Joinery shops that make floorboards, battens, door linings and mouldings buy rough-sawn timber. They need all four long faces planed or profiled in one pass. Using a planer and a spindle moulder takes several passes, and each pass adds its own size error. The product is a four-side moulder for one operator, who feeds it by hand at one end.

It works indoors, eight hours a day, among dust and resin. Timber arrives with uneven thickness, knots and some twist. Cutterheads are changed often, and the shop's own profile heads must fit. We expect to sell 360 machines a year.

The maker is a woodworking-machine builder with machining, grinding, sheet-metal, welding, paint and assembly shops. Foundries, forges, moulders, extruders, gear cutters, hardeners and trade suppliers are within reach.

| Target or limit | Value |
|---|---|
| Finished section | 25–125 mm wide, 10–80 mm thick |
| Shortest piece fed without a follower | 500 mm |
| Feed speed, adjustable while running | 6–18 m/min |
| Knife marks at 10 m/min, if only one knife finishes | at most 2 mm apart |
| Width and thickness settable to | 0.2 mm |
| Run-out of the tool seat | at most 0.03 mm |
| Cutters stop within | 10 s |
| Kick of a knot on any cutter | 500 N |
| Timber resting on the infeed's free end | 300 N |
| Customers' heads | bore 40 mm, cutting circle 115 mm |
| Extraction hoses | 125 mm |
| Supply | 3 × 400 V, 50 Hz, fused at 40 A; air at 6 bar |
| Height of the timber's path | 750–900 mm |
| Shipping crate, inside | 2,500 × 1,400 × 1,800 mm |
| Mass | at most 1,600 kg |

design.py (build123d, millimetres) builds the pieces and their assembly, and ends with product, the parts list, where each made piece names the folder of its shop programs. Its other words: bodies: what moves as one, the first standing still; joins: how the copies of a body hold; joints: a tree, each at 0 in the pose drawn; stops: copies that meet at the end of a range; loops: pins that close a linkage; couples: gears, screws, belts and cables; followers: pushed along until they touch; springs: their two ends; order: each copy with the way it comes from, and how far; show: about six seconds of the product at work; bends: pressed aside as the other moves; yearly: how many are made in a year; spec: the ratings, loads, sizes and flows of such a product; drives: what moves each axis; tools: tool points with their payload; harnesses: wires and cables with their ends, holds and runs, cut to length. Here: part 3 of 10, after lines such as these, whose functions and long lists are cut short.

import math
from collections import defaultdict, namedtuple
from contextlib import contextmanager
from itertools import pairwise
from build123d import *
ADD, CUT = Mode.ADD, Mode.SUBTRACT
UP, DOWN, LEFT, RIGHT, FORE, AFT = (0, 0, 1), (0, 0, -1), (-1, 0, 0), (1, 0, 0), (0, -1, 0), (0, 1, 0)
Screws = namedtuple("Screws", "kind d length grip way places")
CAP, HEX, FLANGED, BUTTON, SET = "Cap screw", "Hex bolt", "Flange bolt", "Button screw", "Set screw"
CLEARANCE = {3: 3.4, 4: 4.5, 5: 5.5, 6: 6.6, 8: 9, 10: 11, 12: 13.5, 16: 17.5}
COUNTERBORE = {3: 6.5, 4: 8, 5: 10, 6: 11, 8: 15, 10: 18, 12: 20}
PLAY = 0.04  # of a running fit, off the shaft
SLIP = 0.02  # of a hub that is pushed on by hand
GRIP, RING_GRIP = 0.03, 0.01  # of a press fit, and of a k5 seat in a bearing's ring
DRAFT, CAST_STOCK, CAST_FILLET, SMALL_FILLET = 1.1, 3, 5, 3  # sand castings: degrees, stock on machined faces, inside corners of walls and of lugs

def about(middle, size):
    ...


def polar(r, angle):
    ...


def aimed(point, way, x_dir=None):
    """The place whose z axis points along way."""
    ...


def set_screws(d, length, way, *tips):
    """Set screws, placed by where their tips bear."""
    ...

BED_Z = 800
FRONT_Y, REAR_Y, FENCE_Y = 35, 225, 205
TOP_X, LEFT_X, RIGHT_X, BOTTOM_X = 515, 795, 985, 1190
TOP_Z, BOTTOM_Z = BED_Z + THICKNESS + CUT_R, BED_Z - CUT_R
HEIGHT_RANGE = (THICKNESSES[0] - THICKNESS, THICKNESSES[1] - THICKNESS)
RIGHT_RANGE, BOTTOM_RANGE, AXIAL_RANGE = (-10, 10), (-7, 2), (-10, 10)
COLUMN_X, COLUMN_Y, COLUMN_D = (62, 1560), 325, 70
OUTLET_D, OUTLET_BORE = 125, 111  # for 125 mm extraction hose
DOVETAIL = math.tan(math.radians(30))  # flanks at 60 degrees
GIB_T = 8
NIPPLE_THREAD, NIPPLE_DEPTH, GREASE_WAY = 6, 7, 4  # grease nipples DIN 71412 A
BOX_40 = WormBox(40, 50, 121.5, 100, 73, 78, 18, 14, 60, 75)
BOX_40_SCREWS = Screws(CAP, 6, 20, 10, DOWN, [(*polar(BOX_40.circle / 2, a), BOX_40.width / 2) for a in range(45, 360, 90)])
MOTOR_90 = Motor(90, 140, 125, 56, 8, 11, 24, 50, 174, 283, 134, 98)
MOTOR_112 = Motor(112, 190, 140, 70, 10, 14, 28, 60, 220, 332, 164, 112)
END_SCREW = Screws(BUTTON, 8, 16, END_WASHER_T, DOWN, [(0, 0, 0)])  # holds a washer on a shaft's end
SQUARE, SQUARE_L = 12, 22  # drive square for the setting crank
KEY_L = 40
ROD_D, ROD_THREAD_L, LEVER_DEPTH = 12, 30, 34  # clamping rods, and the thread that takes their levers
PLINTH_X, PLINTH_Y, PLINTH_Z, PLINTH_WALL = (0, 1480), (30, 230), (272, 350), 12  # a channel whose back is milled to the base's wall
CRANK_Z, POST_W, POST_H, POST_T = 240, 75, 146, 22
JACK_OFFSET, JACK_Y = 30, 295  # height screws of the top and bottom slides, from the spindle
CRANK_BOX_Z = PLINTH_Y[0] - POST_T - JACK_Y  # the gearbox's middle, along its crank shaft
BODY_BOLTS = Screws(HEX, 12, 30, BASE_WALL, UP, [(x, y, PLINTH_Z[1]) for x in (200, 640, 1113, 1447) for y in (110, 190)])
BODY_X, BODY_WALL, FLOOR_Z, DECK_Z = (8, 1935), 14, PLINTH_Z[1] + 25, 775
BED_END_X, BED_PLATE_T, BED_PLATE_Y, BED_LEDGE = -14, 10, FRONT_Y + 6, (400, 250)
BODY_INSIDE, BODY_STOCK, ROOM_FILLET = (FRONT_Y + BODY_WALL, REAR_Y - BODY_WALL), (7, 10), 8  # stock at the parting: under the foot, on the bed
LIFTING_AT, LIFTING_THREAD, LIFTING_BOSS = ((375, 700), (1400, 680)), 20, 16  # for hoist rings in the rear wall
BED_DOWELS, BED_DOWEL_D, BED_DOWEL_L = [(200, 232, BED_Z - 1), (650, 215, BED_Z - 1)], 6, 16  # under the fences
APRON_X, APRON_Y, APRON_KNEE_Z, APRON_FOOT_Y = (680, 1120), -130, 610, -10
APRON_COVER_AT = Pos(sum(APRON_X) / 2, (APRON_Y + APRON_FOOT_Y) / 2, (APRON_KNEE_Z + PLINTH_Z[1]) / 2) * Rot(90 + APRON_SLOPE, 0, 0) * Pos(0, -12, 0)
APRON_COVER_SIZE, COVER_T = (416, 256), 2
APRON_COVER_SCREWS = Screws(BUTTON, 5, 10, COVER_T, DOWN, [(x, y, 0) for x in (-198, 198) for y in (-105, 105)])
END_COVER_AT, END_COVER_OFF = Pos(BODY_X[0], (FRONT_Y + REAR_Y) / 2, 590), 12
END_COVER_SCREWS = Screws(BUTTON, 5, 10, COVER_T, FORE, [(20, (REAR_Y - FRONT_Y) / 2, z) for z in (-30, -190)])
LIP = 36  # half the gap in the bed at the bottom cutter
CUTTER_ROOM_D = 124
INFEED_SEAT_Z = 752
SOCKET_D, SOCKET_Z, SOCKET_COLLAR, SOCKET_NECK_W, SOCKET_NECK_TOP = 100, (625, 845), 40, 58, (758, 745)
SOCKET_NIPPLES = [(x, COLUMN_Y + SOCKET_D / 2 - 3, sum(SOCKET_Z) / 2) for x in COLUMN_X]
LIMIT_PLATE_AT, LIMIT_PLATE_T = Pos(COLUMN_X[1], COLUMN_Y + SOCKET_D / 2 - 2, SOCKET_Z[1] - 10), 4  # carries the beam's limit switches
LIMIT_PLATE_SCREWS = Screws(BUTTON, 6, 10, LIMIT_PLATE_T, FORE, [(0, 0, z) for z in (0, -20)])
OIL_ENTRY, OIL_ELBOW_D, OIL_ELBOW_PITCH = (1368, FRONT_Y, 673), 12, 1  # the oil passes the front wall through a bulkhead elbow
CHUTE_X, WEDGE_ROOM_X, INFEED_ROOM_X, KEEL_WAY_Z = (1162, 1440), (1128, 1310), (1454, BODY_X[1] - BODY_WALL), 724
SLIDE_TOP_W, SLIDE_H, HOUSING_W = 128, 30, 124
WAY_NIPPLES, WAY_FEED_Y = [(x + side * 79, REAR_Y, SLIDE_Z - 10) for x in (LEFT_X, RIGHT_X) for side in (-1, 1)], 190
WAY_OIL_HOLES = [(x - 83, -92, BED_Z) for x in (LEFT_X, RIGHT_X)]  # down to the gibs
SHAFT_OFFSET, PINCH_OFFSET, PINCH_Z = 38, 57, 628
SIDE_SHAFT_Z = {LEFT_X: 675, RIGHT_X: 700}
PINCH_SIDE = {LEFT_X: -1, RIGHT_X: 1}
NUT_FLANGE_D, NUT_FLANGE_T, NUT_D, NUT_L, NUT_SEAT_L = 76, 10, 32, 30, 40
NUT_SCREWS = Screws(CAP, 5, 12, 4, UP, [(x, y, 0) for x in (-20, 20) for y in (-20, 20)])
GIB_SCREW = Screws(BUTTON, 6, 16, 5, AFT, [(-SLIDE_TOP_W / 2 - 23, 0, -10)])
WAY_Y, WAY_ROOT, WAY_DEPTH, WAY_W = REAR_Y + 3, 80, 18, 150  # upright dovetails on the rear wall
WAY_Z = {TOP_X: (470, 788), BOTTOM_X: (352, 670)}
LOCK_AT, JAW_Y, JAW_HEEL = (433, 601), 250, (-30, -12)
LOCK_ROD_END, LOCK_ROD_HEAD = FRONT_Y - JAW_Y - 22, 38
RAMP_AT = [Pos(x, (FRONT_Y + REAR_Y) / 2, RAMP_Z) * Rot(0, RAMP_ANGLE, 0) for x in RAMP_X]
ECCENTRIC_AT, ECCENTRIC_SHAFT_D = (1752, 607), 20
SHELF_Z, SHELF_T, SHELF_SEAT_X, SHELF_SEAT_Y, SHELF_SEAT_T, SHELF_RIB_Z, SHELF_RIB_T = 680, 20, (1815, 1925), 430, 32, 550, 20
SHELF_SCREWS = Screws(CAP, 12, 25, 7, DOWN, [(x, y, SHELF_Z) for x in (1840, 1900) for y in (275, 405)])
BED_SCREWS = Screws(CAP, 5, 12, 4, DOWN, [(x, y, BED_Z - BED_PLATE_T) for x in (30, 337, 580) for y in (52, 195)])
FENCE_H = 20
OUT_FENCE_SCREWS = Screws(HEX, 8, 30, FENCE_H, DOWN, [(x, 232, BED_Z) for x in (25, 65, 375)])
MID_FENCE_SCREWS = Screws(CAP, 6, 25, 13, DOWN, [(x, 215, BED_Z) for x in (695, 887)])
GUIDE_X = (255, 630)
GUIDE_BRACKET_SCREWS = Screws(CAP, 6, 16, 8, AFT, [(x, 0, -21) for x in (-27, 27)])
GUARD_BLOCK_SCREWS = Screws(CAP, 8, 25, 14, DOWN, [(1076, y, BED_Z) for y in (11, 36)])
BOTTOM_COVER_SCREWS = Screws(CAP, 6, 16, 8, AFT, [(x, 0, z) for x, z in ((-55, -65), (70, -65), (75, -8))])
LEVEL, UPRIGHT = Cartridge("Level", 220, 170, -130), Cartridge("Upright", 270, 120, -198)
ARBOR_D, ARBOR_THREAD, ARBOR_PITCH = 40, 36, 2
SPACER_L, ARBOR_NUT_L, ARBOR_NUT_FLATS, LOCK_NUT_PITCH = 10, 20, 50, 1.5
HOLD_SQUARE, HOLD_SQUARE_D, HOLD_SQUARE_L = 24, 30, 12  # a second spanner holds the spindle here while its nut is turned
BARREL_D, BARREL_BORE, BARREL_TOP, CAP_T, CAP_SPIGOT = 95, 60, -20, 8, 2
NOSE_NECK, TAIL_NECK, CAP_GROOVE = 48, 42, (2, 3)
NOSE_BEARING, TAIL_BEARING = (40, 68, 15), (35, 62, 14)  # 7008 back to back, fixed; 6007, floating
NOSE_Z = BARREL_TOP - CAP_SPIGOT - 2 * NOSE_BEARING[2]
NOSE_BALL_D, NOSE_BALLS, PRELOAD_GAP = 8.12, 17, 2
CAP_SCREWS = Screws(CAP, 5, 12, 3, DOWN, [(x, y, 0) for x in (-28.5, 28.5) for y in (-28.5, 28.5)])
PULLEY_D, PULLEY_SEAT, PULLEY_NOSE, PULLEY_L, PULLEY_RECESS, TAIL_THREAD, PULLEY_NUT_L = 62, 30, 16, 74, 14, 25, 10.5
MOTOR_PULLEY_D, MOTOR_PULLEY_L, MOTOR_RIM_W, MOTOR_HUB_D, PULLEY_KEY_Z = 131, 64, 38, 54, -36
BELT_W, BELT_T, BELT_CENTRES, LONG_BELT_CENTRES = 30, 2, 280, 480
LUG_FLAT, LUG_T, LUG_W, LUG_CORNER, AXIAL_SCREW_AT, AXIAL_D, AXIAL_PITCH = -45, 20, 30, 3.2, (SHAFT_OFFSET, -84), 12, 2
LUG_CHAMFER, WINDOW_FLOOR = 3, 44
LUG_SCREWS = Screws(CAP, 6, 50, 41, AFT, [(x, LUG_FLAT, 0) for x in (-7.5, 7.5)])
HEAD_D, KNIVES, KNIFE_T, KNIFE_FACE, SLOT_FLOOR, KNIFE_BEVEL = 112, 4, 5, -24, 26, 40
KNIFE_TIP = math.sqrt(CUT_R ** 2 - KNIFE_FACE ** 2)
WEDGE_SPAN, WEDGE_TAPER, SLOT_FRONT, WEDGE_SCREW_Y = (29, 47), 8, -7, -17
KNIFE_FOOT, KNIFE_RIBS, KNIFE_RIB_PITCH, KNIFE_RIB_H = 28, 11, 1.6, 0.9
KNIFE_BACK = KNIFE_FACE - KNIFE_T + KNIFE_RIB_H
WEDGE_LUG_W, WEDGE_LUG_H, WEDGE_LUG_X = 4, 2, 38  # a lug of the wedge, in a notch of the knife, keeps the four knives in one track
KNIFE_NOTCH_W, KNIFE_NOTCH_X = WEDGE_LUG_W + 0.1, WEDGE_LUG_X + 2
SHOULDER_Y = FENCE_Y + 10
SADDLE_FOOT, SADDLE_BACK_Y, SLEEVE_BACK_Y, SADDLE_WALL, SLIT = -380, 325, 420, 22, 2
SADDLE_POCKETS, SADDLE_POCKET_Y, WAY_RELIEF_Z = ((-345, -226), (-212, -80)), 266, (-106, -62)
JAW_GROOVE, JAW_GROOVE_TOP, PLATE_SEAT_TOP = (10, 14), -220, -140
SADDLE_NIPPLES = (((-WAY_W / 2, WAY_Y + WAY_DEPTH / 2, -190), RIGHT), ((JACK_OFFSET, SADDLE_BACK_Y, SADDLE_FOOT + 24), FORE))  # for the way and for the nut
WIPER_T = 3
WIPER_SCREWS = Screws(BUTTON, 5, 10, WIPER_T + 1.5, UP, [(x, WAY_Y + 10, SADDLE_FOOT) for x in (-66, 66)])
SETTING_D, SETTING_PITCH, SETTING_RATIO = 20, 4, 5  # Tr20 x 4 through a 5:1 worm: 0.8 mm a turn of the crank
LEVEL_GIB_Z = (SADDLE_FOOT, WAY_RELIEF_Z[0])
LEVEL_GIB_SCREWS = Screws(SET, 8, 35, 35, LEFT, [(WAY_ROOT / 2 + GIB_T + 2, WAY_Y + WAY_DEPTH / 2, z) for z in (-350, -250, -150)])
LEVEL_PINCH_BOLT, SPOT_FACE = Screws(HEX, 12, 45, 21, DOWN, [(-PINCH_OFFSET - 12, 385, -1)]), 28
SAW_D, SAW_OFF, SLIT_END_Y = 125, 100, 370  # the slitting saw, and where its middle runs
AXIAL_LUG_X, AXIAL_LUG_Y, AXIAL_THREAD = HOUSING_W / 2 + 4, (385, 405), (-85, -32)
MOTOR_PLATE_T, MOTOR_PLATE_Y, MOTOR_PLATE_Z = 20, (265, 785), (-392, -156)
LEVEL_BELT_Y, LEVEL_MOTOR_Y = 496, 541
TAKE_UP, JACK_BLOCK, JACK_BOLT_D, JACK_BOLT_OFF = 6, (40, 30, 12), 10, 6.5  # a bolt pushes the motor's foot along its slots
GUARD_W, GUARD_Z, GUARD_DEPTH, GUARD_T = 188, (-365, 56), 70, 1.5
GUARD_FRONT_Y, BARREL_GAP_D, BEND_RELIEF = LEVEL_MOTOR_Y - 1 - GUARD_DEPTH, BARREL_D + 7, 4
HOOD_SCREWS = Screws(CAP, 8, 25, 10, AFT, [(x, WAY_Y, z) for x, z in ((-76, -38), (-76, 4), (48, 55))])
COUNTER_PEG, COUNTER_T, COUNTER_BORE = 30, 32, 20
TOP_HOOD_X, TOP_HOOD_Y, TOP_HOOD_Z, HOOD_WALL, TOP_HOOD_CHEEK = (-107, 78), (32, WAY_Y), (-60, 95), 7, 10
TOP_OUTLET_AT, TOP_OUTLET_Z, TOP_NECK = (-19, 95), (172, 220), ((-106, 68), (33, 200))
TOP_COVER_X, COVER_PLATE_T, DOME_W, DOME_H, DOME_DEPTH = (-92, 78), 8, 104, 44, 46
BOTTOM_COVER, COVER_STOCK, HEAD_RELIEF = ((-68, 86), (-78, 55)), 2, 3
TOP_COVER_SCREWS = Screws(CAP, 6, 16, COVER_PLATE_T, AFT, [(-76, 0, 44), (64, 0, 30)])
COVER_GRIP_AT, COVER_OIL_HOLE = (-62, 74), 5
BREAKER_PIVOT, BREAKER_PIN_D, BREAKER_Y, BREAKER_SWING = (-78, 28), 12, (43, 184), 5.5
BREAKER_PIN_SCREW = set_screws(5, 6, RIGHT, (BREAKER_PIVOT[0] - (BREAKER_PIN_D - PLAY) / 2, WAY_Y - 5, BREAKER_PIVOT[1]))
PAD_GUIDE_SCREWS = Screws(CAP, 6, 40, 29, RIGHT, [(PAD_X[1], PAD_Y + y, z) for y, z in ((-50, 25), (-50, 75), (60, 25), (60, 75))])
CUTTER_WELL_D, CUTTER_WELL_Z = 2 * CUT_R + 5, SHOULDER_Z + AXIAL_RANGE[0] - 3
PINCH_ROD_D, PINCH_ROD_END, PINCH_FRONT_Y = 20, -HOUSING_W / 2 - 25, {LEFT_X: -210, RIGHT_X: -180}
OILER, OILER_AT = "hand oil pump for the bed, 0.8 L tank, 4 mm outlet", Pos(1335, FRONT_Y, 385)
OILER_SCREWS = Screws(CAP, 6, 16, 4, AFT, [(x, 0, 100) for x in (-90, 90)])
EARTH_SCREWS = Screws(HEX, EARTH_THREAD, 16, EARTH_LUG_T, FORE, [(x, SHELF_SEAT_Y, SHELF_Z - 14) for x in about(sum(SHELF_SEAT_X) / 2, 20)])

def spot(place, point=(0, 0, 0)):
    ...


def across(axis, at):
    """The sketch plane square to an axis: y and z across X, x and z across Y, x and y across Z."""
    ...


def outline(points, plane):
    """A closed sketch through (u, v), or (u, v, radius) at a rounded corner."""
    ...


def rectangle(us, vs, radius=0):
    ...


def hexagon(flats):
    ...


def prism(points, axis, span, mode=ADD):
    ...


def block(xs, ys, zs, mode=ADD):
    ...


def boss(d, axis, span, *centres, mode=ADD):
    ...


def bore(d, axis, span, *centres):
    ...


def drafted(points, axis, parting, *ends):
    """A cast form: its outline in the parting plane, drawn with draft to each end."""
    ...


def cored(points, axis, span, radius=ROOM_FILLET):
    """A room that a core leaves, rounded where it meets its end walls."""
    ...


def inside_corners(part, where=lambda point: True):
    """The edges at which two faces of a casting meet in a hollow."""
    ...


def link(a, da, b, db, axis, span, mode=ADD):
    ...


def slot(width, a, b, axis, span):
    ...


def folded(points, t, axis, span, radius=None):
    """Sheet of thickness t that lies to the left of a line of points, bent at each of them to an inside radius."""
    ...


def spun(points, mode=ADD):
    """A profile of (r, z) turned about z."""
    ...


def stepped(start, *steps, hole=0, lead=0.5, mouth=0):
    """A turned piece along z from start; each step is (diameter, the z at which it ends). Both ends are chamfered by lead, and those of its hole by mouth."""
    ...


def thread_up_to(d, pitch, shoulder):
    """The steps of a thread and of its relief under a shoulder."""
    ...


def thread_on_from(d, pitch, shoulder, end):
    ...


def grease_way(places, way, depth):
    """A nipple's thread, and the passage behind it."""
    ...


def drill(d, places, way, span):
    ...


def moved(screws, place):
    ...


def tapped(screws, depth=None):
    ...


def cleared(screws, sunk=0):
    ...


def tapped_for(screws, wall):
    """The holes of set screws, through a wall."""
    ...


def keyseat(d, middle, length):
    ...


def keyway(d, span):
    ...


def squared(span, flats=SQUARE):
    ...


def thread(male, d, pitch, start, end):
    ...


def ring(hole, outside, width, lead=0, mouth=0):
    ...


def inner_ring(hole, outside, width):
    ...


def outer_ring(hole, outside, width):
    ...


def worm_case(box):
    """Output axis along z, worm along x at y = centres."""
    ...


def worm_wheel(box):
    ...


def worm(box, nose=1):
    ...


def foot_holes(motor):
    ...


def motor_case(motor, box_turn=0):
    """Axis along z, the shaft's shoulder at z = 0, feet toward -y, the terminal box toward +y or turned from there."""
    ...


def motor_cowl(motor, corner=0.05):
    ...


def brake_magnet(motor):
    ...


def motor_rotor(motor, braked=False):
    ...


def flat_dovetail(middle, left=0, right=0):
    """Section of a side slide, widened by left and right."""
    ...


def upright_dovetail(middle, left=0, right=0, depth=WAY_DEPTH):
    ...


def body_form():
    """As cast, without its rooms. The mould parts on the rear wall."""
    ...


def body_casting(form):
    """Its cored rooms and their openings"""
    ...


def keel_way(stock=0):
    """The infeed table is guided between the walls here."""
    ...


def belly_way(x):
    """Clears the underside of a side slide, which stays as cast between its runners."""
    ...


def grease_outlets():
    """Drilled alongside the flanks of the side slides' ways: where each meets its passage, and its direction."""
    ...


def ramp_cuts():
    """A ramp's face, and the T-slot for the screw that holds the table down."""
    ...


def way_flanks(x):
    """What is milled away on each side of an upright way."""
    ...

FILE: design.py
def body_screws():
    """All that is screwed to the body's square faces."""
    sides = [moved(screws, place) for x, z in SIDE_SHAFT_Z.items() for screws, place in ((NUT_SCREWS, aimed((x - SHAFT_OFFSET, APRON_Y, z), AFT)), (GIB_SCREW, Pos(x, APRON_Y, BED_Z)))]
    return [BED_SCREWS, MID_FENCE_SCREWS, GUARD_BLOCK_SCREWS, SHELF_SCREWS, EARTH_SCREWS, moved(END_COVER_SCREWS, END_COVER_AT), moved(OILER_SCREWS, OILER_AT),
            moved(BOTTOM_COVER_SCREWS, Pos(BOTTOM_X, FRONT_Y, BOTTOM_Z)), *[moved(GUIDE_BRACKET_SCREWS, Pos(x, FRONT_Y, BED_Z)) for x in GUIDE_X], *sides]


def cover_seat():
    return rectangle((APRON_X[1] + 1, BOTTOM_X + 100), (BOTTOM_Z - 90, BED_Z + 20), 10)


def make_body():
    """One cored casting; its origin is the machine's."""
    xs, ys, through, above = (BED_END_X, BODY_X[1]), (APRON_Y - CAST_STOCK, BED_LEDGE[1]), (FRONT_Y, REAR_Y), BED_Z + BODY_STOCK[1]
    with BuildPart() as body:
        add(body_casting(body_form()))
        block(xs, ys, (PLINTH_Z[1] - BODY_STOCK[0], PLINTH_Z[1]), CUT)
        block(xs, ys, (BED_Z, above), CUT)
        block(xs, (ys[0], APRON_Y), (APRON_KNEE_Z, above), CUT)
        block((BED_END_X, APRON_X[0]), (BED_PLATE_Y, BED_LEDGE[1]), (BED_Z - BED_PLATE_T, BED_Z), CUT)
        block((BOTTOM_X - LIP, xs[1]), through, (INFEED_SEAT_Z, above), CUT)
        block(about(sum(SHELF_SEAT_X) / 2, 130), (REAR_Y, SHELF_SEAT_Y), (SHELF_Z, SHELF_Z + 20), CUT)
        prism(cover_seat(), "Y", (FRONT_Y - ROOM_FILLET, FRONT_Y), CUT)
        prism(keel_way(), "Z", (KEEL_WAY_Z, INFEED_SEAT_Z), CUT)
        for place in RAMP_AT:
            add(place * ramp_cuts(), mode=CUT)
        for x, (low, high) in WAY_Z.items():
            block(about(x, WAY_W), (WAY_Y + WAY_DEPTH, JAW_Y), (low, high), CUT)
            for flank in way_flanks(x):
                prism(flank, "Z", (low - CAST_FILLET, high + CAST_FILLET), CUT)
        block([LOCK_AT[0] + x for x in JAW_HEEL], (JAW_Y, JAW_Y + CAST_STOCK), about(LOCK_AT[1], 50), CUT)
        bore(COLUMN_D, "Z", SOCKET_Z, *[(x, COLUMN_Y) for x in COLUMN_X])
        slot(CUTTER_ROOM_D, (BOTTOM_X, BOTTOM_Z), (BOTTOM_X, BOTTOM_Z + BOTTOM_RANGE[0]), "Y", through)
        for x, z in SIDE_SHAFT_Z.items():
            prism(flat_dovetail(x, GIB_T + PLAY, PLAY), "Y", (APRON_Y, REAR_Y), CUT)
            prism(belly_way(x), "Y", (APRON_Y, 0), CUT)
            apron_wall = (APRON_Y, APRON_Y + BODY_WALL + 2)
            bore(NUT_D, "Y", apron_wall, (x - SHAFT_OFFSET, z))
            bore(PINCH_ROD_D + 2, "Y", apron_wall, (x + SHAFT_OFFSET, z), (x + PINCH_SIDE[x] * PINCH_OFFSET, PINCH_Z))
        bore(CLEARANCE[12], "Y", (FRONT_Y, JAW_Y), LOCK_AT)
        bore(ECCENTRIC_SHAFT_D, "Y", through, ECCENTRIC_AT)
        bore(LIFTING_THREAD, "Y", (BODY_INSIDE[1], REAR_Y + LIFTING_BOSS), *LIFTING_AT)
        grease_way(WAY_NIPPLES, FORE, REAR_Y - WAY_FEED_Y + 3)
        grease_way(SOCKET_NIPPLES, FORE, 15)
        drill(GREASE_WAY, WAY_OIL_HOLES, DOWN, (0, SLIDE_H - 5))
        add(LIMIT_PLATE_AT * Box(40, 10, 70, align=(Align.CENTER, Align.MIN, Align.CENTER), mode=Mode.PRIVATE), mode=CUT)
        tapped(moved(LIMIT_PLATE_SCREWS, LIMIT_PLATE_AT))
        drill(OIL_ELBOW_D, [OIL_ENTRY], AFT, (0, BODY_WALL))
        for place, way in grease_outlets():
            drill(GREASE_WAY - 1, [place], way, (-14, 0))
        drill(BED_DOWEL_D, BED_DOWELS, DOWN, (0, BED_DOWEL_L))
        tapped(BODY_BOLTS, FLOOR_Z - PLINTH_Z[1])
        for screws in (*body_screws(), moved(APRON_COVER_SCREWS, APRON_COVER_AT)):
            tapped(screws)
        drill(CLEARANCE[OUT_FENCE_SCREWS.d], OUT_FENCE_SCREWS.places, DOWN, (0, BED_PLATE_T + 3))
    return body.part


def make_bed_plate():
    with BuildPart() as plate:
        prism([(BED_END_X, BED_PLATE_Y), (APRON_X[0], BED_PLATE_Y), (APRON_X[0], REAR_Y), (BED_LEDGE[0], REAR_Y), BED_LEDGE, (BED_END_X, BED_LEDGE[1])], "Z", (-BED_PLATE_T, 0))
        cleared(moved(BED_SCREWS, Pos(0, 0, -BED_Z)), sunk=6)
        tapped(moved(OUT_FENCE_SCREWS, Pos(0, 0, -BED_Z)))
        bore(BED_DOWEL_D, "Z", (-BED_PLATE_T, 0), *[p[:2] for p in BED_DOWELS])
    return plate.part


def make_outfeed_fence():
    with BuildPart() as fence:
        prism([(-5, 0), (BED_LEDGE[0] - 20, 0), (BED_LEDGE[0], 3), (BED_LEDGE[0], 42), (-5, 42)], "Z", (0, FENCE_H))
        cleared(moved(OUT_FENCE_SCREWS, Pos(0, -FENCE_Y, -BED_Z)))
    return fence.part


def make_middle_fence():
    with BuildPart() as fence:
        prism([(610, 0), (900, 0), (912, 2), (912, 20), (610, 20)], "Z", (0, FENCE_H))
        block(about(LEFT_X, SLIDE_TOP_W + 20), (0, 20), (0, 0.5), CUT)  # the left slide runs under it
        cleared(moved(MID_FENCE_SCREWS, Pos(0, -FENCE_Y, -BED_Z)), sunk=7)
    return fence.part


def make_apron_cover():
    with BuildPart() as cover:
        prism(rectangle(about(0, APRON_COVER_SIZE[0]), about(0, APRON_COVER_SIZE[1]), 3), "Z", (0, COVER_T))
        cleared(APRON_COVER_SCREWS)
    return cover.part


def make_end_cover():
    half, off, drop = (REAR_Y - FRONT_Y) / 2, -END_COVER_OFF, 406
    with BuildPart() as cover:
        folded([(0, 0), (off, 0), (off, -20)], COVER_T, "Y", (-half, half - 6))
        prism([(-half, -10), (-half, 78 - drop), (half - 25, -drop), (half - 6, -drop), (half - 6, -10)], "X", (off, off + COVER_T))
        folded([(32, half + COVER_T), (off, half + COVER_T), (off, half - 10)], COVER_T, "Z", (-210, -10))  # fixing flange
        cleared(END_COVER_SCREWS)
    return cover.part


# ---- Spindle cartridges, cutterheads and belt drives


def tail_z(unit):
    """Where the tail bearings end and the pulley begins."""
    return BARREL_TOP - unit.barrel + CAP_SPIGOT + PRELOAD_GAP


def belt_z(unit):
    return tail_z(unit) - (PULLEY_NOSE + PULLEY_L) / 2


def spindle(unit):
    tail, arbor_end = tail_z(unit), unit.head + SPACER_L
    thread_end = arbor_end + ARBOR_NUT_L + 2
    with BuildPart() as shaft:
        stepped(tail - PULLEY_L, *thread_up_to(TAIL_THREAD, LOCK_NUT_PITCH, tail - PULLEY_L + PULLEY_RECESS + 2), (PULLEY_SEAT - SLIP, tail + 1), (TAIL_BEARING[0] + RING_GRIP, tail + 2 * TAIL_BEARING[2]),
                (38, NOSE_Z - 12), *thread_up_to(NOSE_BEARING[0], LOCK_NUT_PITCH, NOSE_Z + 1), (NOSE_BEARING[0] + RING_GRIP, BARREL_TOP - CAP_SPIGOT), (NOSE_NECK, -10), (58, 0),
                (ARBOR_D - SLIP, arbor_end - 4), *thread_on_from(ARBOR_THREAD, ARBOR_PITCH, arbor_end - 4, thread_end), (HOLD_SQUARE_D, thread_end + HOLD_SQUARE_L), lead=1.5)
        squared((thread_end, thread_end + HOLD_SQUARE_L), HOLD_SQUARE)
        chamfer([shaft.edges().filter_by_position(Axis.Z, z, z).sort_by(SortBy.LENGTH)[-1] for z in (tail + 1, NOSE_Z + 1, arbor_end - 4, thread_end)], 0.5)  # lead-ins of the seats
        keyseat(PULLEY_SEAT, tail + PULLEY_KEY_Z, KEY_L)
    return shaft.part


def spindle_threads(unit, hand):
    end = tail_z(unit) - PULLEY_L
    return [thread(True, ARBOR_THREAD, ARBOR_PITCH, unit.head + SPACER_L, unit.head + SPACER_L + ARBOR_NUT_L + 2) | {"left": hand < 0},
            thread(True, NOSE_BEARING[0], LOCK_NUT_PITCH, NOSE_Z - 12, NOSE_Z - 2), thread(True, TAIL_THREAD, LOCK_NUT_PITCH, end, end + PULLEY_RECESS - 1)]


def make_top_spindle():
    return spindle(LEVEL)


def make_bottom_spindle():  # its arbor thread is left-handed
    return spindle(LEVEL)


def make_right_spindle():
    return spindle(UPRIGHT)


def make_left_spindle():  # its arbor thread is left-handed
    return spindle(UPRIGHT)


def barrel_seats(unit):
    """Of the nose and the tail bearings: diameter, from, to."""
    return (NOSE_BEARING[1], NOSE_Z, BARREL_TOP), (TAIL_BEARING[1], BARREL_TOP - unit.barrel, tail_z(unit) + 2 * TAIL_BEARING[2] + 2)


def barrel(unit):
    end = BARREL_TOP - unit.barrel
    with BuildPart() as part:
        stepped(end, (BARREL_D - PLAY, BARREL_TOP), hole=BARREL_BORE, lead=1)
        for d, *span in barrel_seats(unit):
            bore(d, "Z", span)
        chamfer([part.edges().filter_by_position(Axis.Z, z, z).sort_by(SortBy.LENGTH)[0] for z in (end, BARREL_TOP)], 0.5)
        block(about(0, 2 * LUG_W), (-BARREL_D, LUG_FLAT), about(unit.lug, LUG_T), CUT)
        tapped(moved(LUG_SCREWS, Pos(0, 0, unit.lug)), 10.5)
        tapped(moved(CAP_SCREWS, Pos(0, 0, BARREL_TOP)))
        tapped(moved(CAP_SCREWS, aimed((0, 0, end), DOWN)))
    return part.part


def make_level_barrel():
    return barrel(LEVEL)


def make_upright_barrel():
    return barrel(UPRIGHT)


def make_axial_nut():
    """Its stem runs in a window of the housing, which keeps the barrel from turning and ends its travel."""
    (x, y), half = AXIAL_SCREW_AT, LUG_W / 2
    with BuildPart() as nut:
        prism([(-half, LUG_FLAT), (-half, y - 12, 5), (x + 12, y - 12, 10), (x + 12, y + 12, 10), (half, y + 12, 6.5), (half, LUG_FLAT)], "Z", about(0, LUG_T))
        chamfer(nut.faces().filter_by(Plane.XY).edges(), LUG_CHAMFER)  # clear of the window's round corners
        bore(AXIAL_D, "Z", about(0, LUG_T), AXIAL_SCREW_AT)
        cleared(LUG_SCREWS, sunk=10)
    return nut.part


def bearing_cap(spigot, neck):
    """A grooved gap round the neck keeps grease in and dust out."""
    with BuildPart() as cap:
        stepped(-CAP_SPIGOT, (spigot - PLAY, 0), (BARREL_D - 1, CAP_T), hole=neck + 0.6)
        bore(spigot - 10, "Z", (-CAP_SPIGOT, 0))
        spun(rectangle((neck / 2, neck / 2 + CAP_GROOVE[0]), about(CAP_T / 2, CAP_GROOVE[1])), CUT)
        cleared(CAP_SCREWS, sunk=5)
    return cap.part


def make_nose_cap():
    return bearing_cap(NOSE_BEARING[1], NOSE_NECK)


def make_tail_cap():
    return bearing_cap(TAIL_BEARING[1], TAIL_NECK)


def make_bearing_7008_inner():
    hole, outside, width = NOSE_BEARING
    mean = (hole + outside) / 4
    with BuildPart() as part:
        spun([(hole / 2, 1), (hole / 2 + 1, 0), (mean - 0.3 * NOSE_BALL_D, 0), (mean - 0.3 * NOSE_BALL_D, width), (hole / 2 + 1, width), (hole / 2, width - 1)])
        spun(rectangle(about(mean, 0.24 * NOSE_BALL_D), about(width / 2, 0.86 * width)))  # cage
        with Locations((0, 0, width / 2)):
            with PolarLocations(mean, NOSE_BALLS):
                Sphere(NOSE_BALL_D / 2)
    return part.part


def make_bearing_7008_outer():
    hole, outside, width = NOSE_BEARING
    mean, r = (hole + outside) / 4, outside / 2
    back, front = mean + 0.2 * NOSE_BALL_D, mean + 0.47 * NOSE_BALL_D
    with BuildPart() as part:
        spun([(back, 0), (r - 1, 0), (r, 1), (r, width - 1), (r - 1, width), (front, width), (front, width / 2), (back, width / 2)])
        with Locations((0, 0, width / 2)):
            Torus(mean, 0.52 * NOSE_BALL_D, mode=CUT)
    return part.part


def make_bearing_6007_inner():
    return inner_ring(*TAIL_BEARING)


def make_bearing_6007_outer():
    return outer_ring(*TAIL_BEARING)


def make_preload_spring():
    return ring(51, 61, PRELOAD_GAP)


def slotted_nut(d, outside, width):
    with BuildPart() as nut:
        stepped(0, (outside, width - 1), (d + 7, width), hole=d, lead=0.3)
        with PolarLocations(outside / 2, 4):
            Box(5, 6, 2 * width, mode=CUT)
    return nut.part


def make_bearing_nut():
    with BuildPart() as nut:
        add(slotted_nut(NOSE_BEARING[0], 58, 9))
        for angle in (45, 165, 285):
            way = Vector(*polar(1, angle), 0)
            drill(3, [way * 29 + (0, 0, 4)], -way, (-1, 3))  # sockets of its locking screws
    return nut.part


def make_pulley_nut():
    return slotted_nut(TAIL_THREAD, 38, PULLEY_NUT_L)


def make_spindle_pulley():
    """Long enough for the spindle to be set along its axis under the belt."""
    with BuildPart() as pulley:
        stepped(-PULLEY_L, (PULLEY_D, -PULLEY_NOSE), (TAIL_NECK, 0), hole=PULLEY_SEAT, mouth=0.5)
        bore(50, "Z", (-PULLEY_L, PULLEY_RECESS - PULLEY_L))
        keyway(PULLEY_SEAT, (-PULLEY_L, 0))
    return pulley.part


def pulley_screw(motor):
    return set_screws(8, 12, FORE, (0, motor.shaft / 2, MOTOR_RIM_W + 7))


def motor_pulley_form():
    """As cast, for either bore: the recess between hub and rim stays so. The mould parts on the flat side."""
    r, rim, hub = MOTOR_PULLEY_D / 2, MOTOR_RIM_W + CAST_STOCK, MOTOR_PULLEY_L + CAST_STOCK
    with BuildPart() as form:
        spun([(0, -CAST_STOCK), (r + CAST_STOCK + 1, -CAST_STOCK), (r + CAST_STOCK, rim), (r - 8, rim), (r - 10, 14, CAST_FILLET), (MOTOR_HUB_D / 2 + 4, 14, CAST_FILLET), (MOTOR_HUB_D / 2 + 2, hub), (0, hub)])
    return form.part


def motor_pulley(motor):
    """The rim is crowned by a taper at each side."""
    r, hole, hub = MOTOR_PULLEY_D / 2, motor.shaft / 2, MOTOR_HUB_D / 2
    with BuildPart() as pulley:
        add(motor_pulley_form())
        spun([(hole, 1), (hole + 1, 0), (r - 0.4, 0), (r, 12), (r, MOTOR_RIM_W - 12), (r - 0.4, MOTOR_RIM_W), (hub, MOTOR_RIM_W), (hub, MOTOR_PULLEY_L - 1), (hub - 1, MOTOR_PULLEY_L), (hole, MOTOR_PULLEY_L)], Mode.INTERSECT)
        keyway(motor.shaft, (0, MOTOR_PULLEY_L))
        tapped_for(pulley_screw(motor), 16)
    return pulley.part


def make_motor_pulley_24():
    return motor_pulley(MOTOR_90)


def make_motor_pulley_28():
    return motor_pulley(MOTOR_112)


def belt(small, large, centres, width, thickness):
    with BuildPart() as part:
        link((0, 0), small + 2 * thickness, (centres, 0), large + 2 * thickness, "Z", about(0, width))
        link((0, 0), small, (centres, 0), large, "Z", about(0, width), CUT)
    return part.part


def make_short_belt():
    return belt(PULLEY_D, MOTOR_PULLEY_D, BELT_CENTRES, BELT_W, BELT_T)


def make_long_belt():
    return belt(PULLEY_D, MOTOR_PULLEY_D, LONG_BELT_CENTRES, BELT_W, BELT_T)


def make_motor_90_case():
    with BuildPart() as case:
        motor_case(MOTOR_90)
        brake_magnet(MOTOR_90)
        add(motor_cowl(MOTOR_90))
    return case.part


def make_motor_90_shaft():
    return motor_rotor(MOTOR_90, braked=True)


def make_motor_112_case():
    with BuildPart() as case:
        motor_case(MOTOR_112)
        brake_magnet(MOTOR_112)
        add(motor_cowl(MOTOR_112))
    return case.part


def make_motor_112_shaft():
    return motor_rotor(MOTOR_112, braked=True)


def slot_front(x):
    return x, SLOT_FRONT - (x - SLOT_FLOOR) * math.tan(math.radians(WEDGE_TAPER))


def knife_ribs():
    """Their outline on the knife's back, from its foot outward."""
    flank = KNIFE_RIB_H * math.tan(math.radians(30))
    land = KNIFE_RIB_PITCH / 2 - flank
    rib = ((land, 0), (land + flank, KNIFE_RIB_H), (2 * land + flank, KNIFE_RIB_H), (KNIFE_RIB_PITCH, 0))
    return [(KNIFE_FOOT + k * KNIFE_RIB_PITCH + along, KNIFE_BACK - high) for k in range(KNIFE_RIBS) for along, high in rib]


def knife_slot():
    return [(SLOT_FLOOR, KNIFE_BACK), *knife_ribs(), (HEAD_D / 2, KNIFE_BACK), slot_front(HEAD_D / 2), slot_front(SLOT_FLOOR)]


def cutterhead(unit):
    with BuildPart() as head:
        stepped(-unit.head / 2, (HEAD_D, unit.head / 2), hole=ARBOR_D, mouth=1)
        for k in range(KNIVES):
            extrude(outline(knife_slot(), Plane.XY.offset(-unit.head / 2).rotated((0, 0, 360 * k / KNIVES))), unit.head, dir=UP, mode=CUT)
    return head.part


def knife_notch_z(unit):
    return unit.head / 4 - 10


def knife(unit):
    heel = KNIFE_TIP - (KNIFE_FACE - KNIFE_BACK) / math.tan(math.radians(KNIFE_BEVEL))
    with BuildPart() as part:
        prism([(KNIFE_FOOT, KNIFE_BACK), *knife_ribs(), (heel, KNIFE_BACK), (KNIFE_TIP, KNIFE_FACE), (KNIFE_FOOT, KNIFE_FACE)], "Z", about(0, unit.head))
        block((SLOT_FLOOR, KNIFE_NOTCH_X), (KNIFE_FACE - KNIFE_T - 1, KNIFE_FACE + 1), about(knife_notch_z(unit), KNIFE_NOTCH_W), CUT)
    return part.part


def wedge_screws(unit):
    return set_screws(8, 20, LEFT, *[(SLOT_FLOOR, WEDGE_SCREW_Y, k * (unit.head / 2 - 20)) for k in (-1, 0, 1)])


def wedge(unit):
    with BuildPart() as part:
        prism([(WEDGE_SPAN[0], KNIFE_FACE), (WEDGE_SPAN[1], KNIFE_FACE), slot_front(WEDGE_SPAN[1]), slot_front(WEDGE_SPAN[0])], "Z", about(0, unit.head))
        tapped_for(wedge_screws(unit), WEDGE_SPAN[1] - SLOT_FLOOR)
        block((WEDGE_SPAN[0], WEDGE_LUG_X), (KNIFE_FACE - WEDGE_LUG_H, KNIFE_FACE), about(knife_notch_z(unit), WEDGE_LUG_W))
    return part.part


def make_level_cutterhead():
    return cutterhead(LEVEL)


def make_upright_cutterhead():
    return cutterhead(UPRIGHT)


def make_level_knife():
    return knife(LEVEL)


def make_upright_knife():
    return knife(UPRIGHT)


def make_level_wedge():
    return wedge(LEVEL)


def make_upright_wedge():
    return wedge(UPRIGHT)


def make_arbor_spacer():
    return ring(ARBOR_D, 58, SPACER_L, 0.5, 0.5)


def arbor_nut(marked):
    corner = ARBOR_NUT_FLATS / math.sqrt(3)
    with BuildPart() as nut:
        prism(hexagon(ARBOR_NUT_FLATS), "Z", (0, ARBOR_NUT_L))
        add(ring(ARBOR_THREAD, 2 * corner + 1, ARBOR_NUT_L, 4), mode=Mode.INTERSECT)
        if marked:
            spun(rectangle((ARBOR_NUT_FLATS / 2 + 2, corner + 1), about(ARBOR_NUT_L / 2, 2)), CUT)
    return nut.part


def make_arbor_nut():
    return arbor_nut(False)


def make_left_hand_arbor_nut():  # a groove over its corners tells it from the other
    return arbor_nut(True)


# ---- Top and bottom heads


def motor_plate_bolts(side):
    return Screws(HEX, 12, 35, MOTOR_PLATE_T, (-side, 0, 0), [(side * WAY_W / 2, y, z) for y in (282, 310) for z in (-330, -180)])


def belt_guard_screws(side):
    return Screws(BUTTON, 6, 12, GUARD_T, (side, 0, 0), [(side * WAY_W / 2, LEVEL_MOTOR_Y - 60, z) for z in (-350, -170)])


def saddle_form():
    """As cast, without its cores. The mould parts through the spindle's axis."""
    half, front, (screw_z, screw_x) = WAY_W / 2 + CAST_STOCK, WAY_Y - CAST_STOCK - 1, map(abs, AXIAL_SCREW_AT)
    with BuildPart() as form:
        drafted(rectangle((front, SLEEVE_BACK_Y), about(0, HOUSING_W)), "X", 0, *about(0, HOUSING_W))
        fillet(form.edges().filter_by(Axis.Y).filter_by(lambda edge: abs(edge.center().X) > 1), 25)
        drafted([(front, SADDLE_FOOT - CAST_STOCK - 1), (SADDLE_BACK_Y, SADDLE_FOOT - CAST_STOCK - 1), (SADDLE_BACK_Y, -32, 6), (WAY_Y + 22, -32, 10), (WAY_Y + 22, 68), (front, 68)], "X", 0, -half, half)
        drafted(rectangle((front, WAY_Y + 22), (-60, 68)), "X", 0, -88)  # flange for the hood
        drafted(rectangle((365, 405), (-30, 24), 6), "X", 0, -84)  # pinch lug
        drafted(rectangle((AXIAL_LUG_Y[0] - 4, AXIAL_LUG_Y[1] + 4), (8, screw_z + 16), 4), "X", 0, screw_x + 14)  # lug of the axial screw
        fillet(inside_corners(form.part, lambda p: p.X > -WAY_W / 2), SMALL_FILLET)
    return form.part


def saddle_casting(form):
    with BuildPart() as casting:
        add(form)
        bore(BARREL_D - 2 * CAST_STOCK, "Y", (WAY_Y - 10, SLEEVE_BACK_Y))
        for zs in SADDLE_POCKETS:
            cored(rectangle(about(0, WAY_W - 2 * SADDLE_WALL), zs, 12), "Y", (SADDLE_POCKET_Y, SADDLE_BACK_Y + 10))
    return casting.part


def saddle_way():
    return upright_dovetail(0, PLAY, GIB_T + PLAY, WAY_DEPTH + 1)


def way_relief():
    """The dovetail cutter runs out here."""
    return rectangle((-56, 64), WAY_RELIEF_Z, 8)


def lug_window(middle):
    """Along and across a barrel: the axial nut's stem stops at its ends."""
    return about(middle, LUG_T + AXIAL_RANGE[1] - AXIAL_RANGE[0]), about(0, LUG_W + 0.1)


def saddle_window():
    return rectangle(*lug_window(SHOULDER_Y - LEVEL.lug), LUG_CORNER)

def make_spindle_saddle():
    """The same casting carries the top and the bottom spindle. A sling passes through its bore."""
    half, xs, zs, lug_x = WAY_W / 2, about(0, 200), (SADDLE_FOOT - 10, 70), (AXIAL_LUG_X, 100)
    (way_nipple, way), (nut_nipple, nut_way) = SADDLE_NIPPLES
    with BuildPart() as saddle:
        add(saddle_casting(saddle_form()))
        block(xs, (WAY_Y - 10, WAY_Y), zs, CUT)
        block(xs, (WAY_Y, SADDLE_BACK_Y), (zs[0], SADDLE_FOOT), CUT)
        block((xs[0], -half), (WAY_Y, SADDLE_BACK_Y), (SADDLE_FOOT, PLATE_SEAT_TOP), CUT)
        block((half, xs[1]), (WAY_Y, SADDLE_BACK_Y), zs, CUT)
        block(lug_x, (AXIAL_LUG_Y[0] - 20, AXIAL_LUG_Y[0]), (0, zs[1]), CUT)
        block(lug_x, (AXIAL_LUG_Y[1], AXIAL_LUG_Y[1] + 20), (0, zs[1]), CUT)
        bore(BARREL_D, "Y", (WAY_Y, SLEEVE_BACK_Y))
        slot(SAW_D, (-SAW_OFF, SLIT_END_Y), (-SAW_OFF, SLEEVE_BACK_Y), "Z", about(0, SLIT))
        prism(way_relief(), "Y", (WAY_Y, WAY_Y + WAY_DEPTH + 1), CUT)
        prism(saddle_way(), "Z", (SADDLE_FOOT, sum(WAY_RELIEF_Z) / 2), CUT)
        slot(JAW_GROOVE[1], *[(JAW_Y + JAW_GROOVE[1] / 2, z) for z in (SADDLE_FOOT, JAW_GROOVE_TOP)], "X", (-half, JAW_GROOVE[0] - half))
        prism(saddle_window(), "X", (WINDOW_FLOOR, half), CUT)
        bore(AXIAL_D + 2, "Y", AXIAL_LUG_Y, (-AXIAL_SCREW_AT[1], AXIAL_SCREW_AT[0]))
        bore(NUT_D, "Z", (SADDLE_FOOT, SADDLE_FOOT + NUT_SEAT_L), (JACK_OFFSET, JACK_Y))
        for screws in (HOOD_SCREWS, WIPER_SCREWS, moved(NUT_SCREWS, Pos(JACK_OFFSET, JACK_Y, SADDLE_FOOT))):
            tapped(screws)
        for side in (-1, 1):
            tapped(motor_plate_bolts(side), SADDLE_WALL + 2)
        cleared(LEVEL_PINCH_BOLT)
        tapped(LEVEL_PINCH_BOLT, 30)
        drill(SPOT_FACE, LEVEL_PINCH_BOLT.places, UP, (LEVEL_PINCH_BOLT.grip, zs[1]))
        tapped_for(LEVEL_GIB_SCREWS, 30)
        grease_way([way_nipple], way, 34)
        grease_way([nut_nipple], nut_way, 16)
    return saddle.part


def make_saddle_gib():
    x, flare = WAY_ROOT / 2 + PLAY, WAY_DEPTH * DOVETAIL
    with BuildPart() as gib:
        prism([(x, WAY_Y), (x + GIB_T, WAY_Y), (x + GIB_T + flare, WAY_Y + WAY_DEPTH), (x + flare, WAY_Y + WAY_DEPTH)], "Z", LEVEL_GIB_Z)
        drill(8.2, LEVEL_GIB_SCREWS.places, RIGHT, (0, 12))  # seats for the screws' tips
    return gib.part


def way_wiper(t, gap):
    with BuildPart() as part:
        prism(rectangle(about(0, WAY_W - 2), (WAY_Y + gap, WAY_Y + 28), 2), "Z", (0, t))
        prism(upright_dovetail(0, gap, gap, WAY_DEPTH + gap), "Z", (0, t), CUT)
        bore(CLEARANCE[WIPER_SCREWS.d], "Z", (0, t), *[p[:2] for p in WIPER_SCREWS.places])
    return part.part


def make_way_wiper():
    return way_wiper(WIPER_T, 0)


def make_wiper_plate():
    return way_wiper(GUARD_T, 1)


def make_slide_nut():  # Tr20 x 4, ISO 2904
    with BuildPart() as nut:
        stepped(-NUT_FLANGE_T, (NUT_FLANGE_D, 0), (NUT_D - PLAY, NUT_L), hole=SETTING_D)
        cleared(NUT_SCREWS, sunk=6)
        bore(GREASE_WAY, "Y", (0, NUT_D), (0, SADDLE_NIPPLES[1][0][2] - SADDLE_FOOT))
    return nut.part


def height_thread(spindle_z, span):
    """Where a height screw's thread begins and ends, from its gearbox's middle: its shoulder and end washer are the slide's stops."""
    foot = spindle_z + SADDLE_FOOT - CRANK_Z
    return foot - NUT_FLANGE_T + span[0], foot + NUT_L + span[1]


def height_screw(start, end):
    with BuildPart() as screw:
        stepped(-BOX_40.hub / 2, (BOX_40.bore - SLIP, BOX_40.hub / 2), (28, start), *thread_on_from(SETTING_D, SETTING_PITCH, start, end), lead=1)
        keyseat(BOX_40.bore, 0, KEY_L)
        tapped(moved(END_SCREW, Pos(0, 0, end)))
        tapped(moved(END_SCREW, aimed((0, 0, -BOX_40.hub / 2), DOWN)))
    return screw.part


def make_top_height_screw():
    return height_screw(*height_thread(TOP_Z, HEIGHT_RANGE))


def make_bottom_height_screw():
    return height_screw(*height_thread(BOTTOM_Z, BOTTOM_RANGE))


def make_setting_gearbox_case():
    with BuildPart() as case:
        worm_case(BOX_40)
        tapped(moved(BOX_40_SCREWS, Rot(180, 0, 0)))
    return case.part


def make_setting_gearbox_wheel():
    return worm_wheel(BOX_40)


def make_setting_gearbox_worm():
    return worm(BOX_40)


def make_crank_shaft():
    """z = 0 is the front of its post; it points to the operator."""
    with BuildPart() as shaft:
        stepped(CRANK_BOX_Z - 45, (BOX_40.worm_bore - PLAY, CRANK_BOX_Z + BOX_40.length / 2 + 1), (COUNTER_BORE - PLAY, COUNTER_T + 12), (16, COUNTER_T + 12 + SQUARE_L))
        squared((COUNTER_T + 14, COUNTER_T + 12 + SQUARE_L))
        keyseat(BOX_40.worm_bore, CRANK_BOX_Z, KEY_L)
    return shaft.part


def make_counter_case():
    with BuildPart() as case:
        prism([(-28, -28, 16), (28, -28, 16), (28, 52, 10), (-28, 52, 10)], "Z", (0, COUNTER_T))
        prism([(34, COUNTER_T), (52, COUNTER_T), (52, COUNTER_T - 10)], "X", (-28, 28), CUT)
        block((-15, 15), (38, 47), (COUNTER_T - 9, COUNTER_T), CUT)  # window of the number wheels
        boss(6.02, "Z", (-6, 0), (0, COUNTER_PEG))
        bore(28.2, "Z", (0, COUNTER_T))
        bore(36.2, "Z", (9.9, 20.1))
    return case.part


def make_counter_hub():
    with BuildPart() as hub:
        stepped(1, (28, 10), (36, 20), (28, COUNTER_T + 0.5), (34, COUNTER_T + 12), hole=COUNTER_BORE)
        bore(5, "X", (0, 17), (0, COUNTER_T + 6))
    return hub.part


def make_axial_screw():  # Tr12 x 2
    with BuildPart() as screw:
        stepped(AXIAL_THREAD[0], *thread_up_to(AXIAL_D, AXIAL_PITCH, AXIAL_THREAD[1]), (AXIAL_D + 2 - PLAY, 0), (22, 6), (16, 6 + SQUARE_L), lead=1)
        squared((8, 6 + SQUARE_L))
    return screw.part


def level_motor_at(motor, side):
    """The motor's feet lie against the plate on that side of the saddle."""
    x = side * (WAY_W / 2 - motor.height)
    return aimed((x, LEVEL_MOTOR_Y, -math.sqrt(BELT_CENTRES ** 2 - x ** 2)), FORE, (0, 0, side))


def motor_plate(motor, side):
    xs, (y0, y1), (z0, z1) = sorted((side * WAY_W / 2, side * (WAY_W / 2 + MOTOR_PLATE_T))), MOTOR_PLATE_Y, MOTOR_PLATE_Z
    with BuildPart() as plate:
        prism([(y0, z0 + 50, 8), (LEVEL_MOTOR_Y - 100, z0, 50), (y1, z0, 15), (y1, z1, 15), (y0, z1, 8)], "X", xs)
        for _, y, z in (spot(level_motor_at(motor, side), hole) for hole in foot_holes(motor)):
            slot(motor.bolt + 2, (y, z - TAKE_UP), (y, z + TAKE_UP), "X", xs)
        cleared(motor_plate_bolts(side))
        tapped(belt_guard_screws(side))
        tapped(guard_lid_screws(side))
    return plate.part


def make_top_motor_plate():
    return motor_plate(MOTOR_112, 1)


def make_bottom_motor_plate():
    return motor_plate(MOTOR_90, -1)


def make_jack_block():
    """Origin under its bolt."""
    length, width, t = JACK_BLOCK
    with BuildPart() as part:
        block((JACK_BOLT_OFF + MOTOR_PLATE_T - 5 - length, JACK_BOLT_OFF + MOTOR_PLATE_T - 5), about(0, width), (0, t))
        bore(JACK_BOLT_D, "Z", (0, t))
    return part.part


def guard_lid_screws(side):
    return belt_guard_screws(side)._replace(places=[(side * WAY_W / 2, GUARD_FRONT_Y - 16, z) for z in (-340, -170)])


def guard_lid(side):
    """It shuts the belt guard from the front, and laps its free side."""
    near, far, y = side * WAY_W / 2, side * (WAY_W / 2 - GUARD_W - GUARD_T), GUARD_FRONT_Y
    with BuildPart() as lid:
        folded([(near, y - 26), (near, y), (far, y), (far, y + 12)][::side], GUARD_T, "Z", (GUARD_Z[0], -1))
        bore(BARREL_GAP_D, "Y", (y - GUARD_T, y))
        cleared(guard_lid_screws(side))
    return lid.part


def make_top_guard_lid():
    return guard_lid(1)


def make_bottom_guard_lid():
    return guard_lid(-1)


def make_belt_guard():
    (x0, x1), (z0, z1), front, back = about(0, GUARD_W), GUARD_Z, GUARD_FRONT_Y, GUARD_FRONT_Y + GUARD_DEPTH
    with BuildPart() as guard:
        folded([(x1, front), (x1, back), (x0, back), (x0, front)], GUARD_T, "Z", (z0 + BEND_RELIEF, z1 - BEND_RELIEF))
        folded([(front, z0), (back, z0), (back, z1), (front, z1), (front, 0)], GUARD_T, "X", (x0 + BEND_RELIEF, x1 - BEND_RELIEF))
        prism(rectangle((-51, 29), about(-BELT_CENTRES, 84), 28), "Y", (back - GUARD_T, back), CUT)
        prism(rectangle(about(0, BARREL_GAP_D + GUARD_W - WAY_W), about(0, BARREL_GAP_D - 4), BARREL_D / 2), "Y", (front, front + GUARD_T), CUT)
        for side in (-1, 1):
            cleared(moved(belt_guard_screws(side), Pos(side * (GUARD_W - WAY_W) / 2, 0, 0)))
    return guard.part


def make_lock_rod():
    """z = 0 is the face of its washer."""
    with BuildPart() as rod:
        stepped(LOCK_ROD_END, (ROD_D, 0), (22, LOCK_ROD_HEAD), lead=1)
        bore(ROD_D, "Z", (LOCK_ROD_HEAD - LEVER_DEPTH, LOCK_ROD_HEAD))
    return rod.part


def make_lock_washer():
    return ring(13, 58, 6, 1.5)


def make_lock_jaw():
    with BuildPart() as jaw:
        block((-30, 16.5), (0, 12), about(0, 40))
        bore(12, "Y", (0, 12))
    return jaw.part


def transition(start, end, d, mode):
    """From a sketch to a round of diameter d in the plane end; each edge of the sketch runs out in an arc."""
    corners = [end.to_local_coords(Vector(v) - start.center(CenterOf.BOUNDING_BOX) + end.origin) for v in start.vertices()]
    angles = sorted(round(math.degrees(math.atan2(p.Y, p.X)), 3) for p in corners)
    with BuildSketch(end) as mouth:
        with BuildLine():
            for first, second in zip(angles, [*angles[1:], angles[0] + 360]):
                CenterArc((0, 0), d / 2, first, second - first)
        make_face()
    loft([start, mouth.sketch], ruled=True, mode=mode)


def top_mouth():
    return Plane((*TOP_OUTLET_AT, TOP_OUTLET_Z[0]))


def top_hood_form():
    """As cast, without its core. The mould parts through the outlet, square to the spindle."""
    (x0, x1), (y0, y1), (z0, z1), parting = TOP_HOOD_X, TOP_HOOD_Y, TOP_HOOD_Z, TOP_OUTLET_AT[1]
    (left, right), (front, back) = TOP_NECK
    with BuildPart() as form:
        drafted(rectangle((x0 - 5, x1 + 4), (z0, z1 + 1)), "Y", parting, y0 - CAST_STOCK, y1 + CAST_STOCK)
        transition(outline([(left, parting), (left + 1.5, front, 8), (right - 1.5, front, 8), (right, parting), (right - 3, back, 8), (left + 3, back, 8)], across("Z", z1 - 2)), top_mouth(), OUTLET_D, ADD)
        fillet(inside_corners(form.part, lambda p: p.Z < z1 + 5), 3)
        spun_outlet(top_mouth(), TOP_OUTLET_Z[1] - TOP_OUTLET_Z[0])
    return form.part


def spun_outlet(mouth, length):
    """The stub for the hose; its end is drafted both ways from the parting."""
    with BuildPart(mode=Mode.PRIVATE) as stub:
        spun([(0, 0), (OUTLET_D / 2, 0), (OUTLET_D / 2, length - 0.5, 2), (0, length + 3)])
    add(mouth * stub.part)


def top_hood_casting(form):
    (x0, x1), (y0, y1), (z0, z1), ((left, right), (front, back)) = TOP_HOOD_X, TOP_HOOD_Y, TOP_HOOD_Z, TOP_NECK
    throat, inside = rectangle((left + 15, right - 11), (front + 12, back - 10), 6), (y0 + TOP_HOOD_CHEEK, y1 - TOP_HOOD_CHEEK)
    with BuildPart() as casting:
        add(form)
        cored([(x0 - 15, z0 - 10), (x1 + 15, z0 - 10), (x1 + 15, z1 - HOOD_WALL), (x0 + 12, z1 - HOOD_WALL, 4), (x0 + 12, -28, 3), (x0 - 15, -28)], "Y", inside, 3)  # the timber and the pad pass under its end wall
        transition(outline(throat, across("Z", z1 - HOOD_WALL)), top_mouth(), OUTLET_BORE, CUT)
        bore(OUTLET_BORE, "Z", (TOP_OUTLET_Z[0], TOP_OUTLET_Z[1] + 5), TOP_OUTLET_AT)
        slot(CUTTER_WELL_D, (0, 0), (0, z0), "Y", (y0 - CAST_STOCK, y1 + CAST_STOCK))
    return casting.part


def make_top_hood():
    (y0, y1), front_wall = TOP_HOOD_Y, (TOP_HOOD_Y[0], TOP_HOOD_Y[0] + TOP_HOOD_CHEEK)
    (x0, x1), zs = TOP_HOOD_X, (TOP_HOOD_Z[0], TOP_HOOD_Z[1] + 10)
    with BuildPart() as hood:
        add(top_hood_casting(top_hood_form()))
        for xs in ((x0 - 10, x0), (x1, x1 + 10)):
            block(xs, (y0 - 10, y1 + 10), zs, CUT)
        for ys in ((y0 - 10, y0), (y1, y1 + 10)):
            block(TOP_HOOD_X, ys, zs, CUT)
        bore(BREAKER_PIN_D, "Y", TOP_HOOD_Y, BREAKER_PIVOT)
        bore(8, "Y", front_wall, COVER_GRIP_AT)
        cleared(HOOD_SCREWS)
        bore(COUNTERBORE[HOOD_SCREWS.d], "Y", front_wall, *[p[::2] for p in HOOD_SCREWS.places])  # for the key, under the cover
        tapped(moved(TOP_COVER_SCREWS, Pos(0, y0, 0)))
        tapped(PAD_GUIDE_SCREWS)
        tapped_for(BREAKER_PIN_SCREW, 24)
    return hood.part


def domed_cover(xs, zs, radius, foot, top, width, corner):
    """As cast: a plate whose back is milled to y = 0, and its bulge over the arbor nut."""
    def arch(inset, rise, y):
        half, r = width / 2 - inset, max(corner - inset, 6)
        return outline([(-half, foot + rise, 6), (half, foot + rise, 6), (half, top - inset, r), (-half, top - inset, r)], across("Y", y))
    crown = -COVER_PLATE_T - DOME_DEPTH
    with BuildPart() as form:
        drafted(rectangle(xs, zs, radius), "Y", COVER_STOCK, -COVER_PLATE_T)
        loft([arch(0, 0, -COVER_PLATE_T), arch(6, 3, crown)])
        fillet([*inside_corners(form.part), *form.faces().sort_by(Axis.Y)[0].edges()], 3)
        loft([arch(6, 6, COVER_STOCK), arch(12, 9, crown + 6)], mode=CUT)
        fillet(inside_corners(form.part), 3)
    return form.part
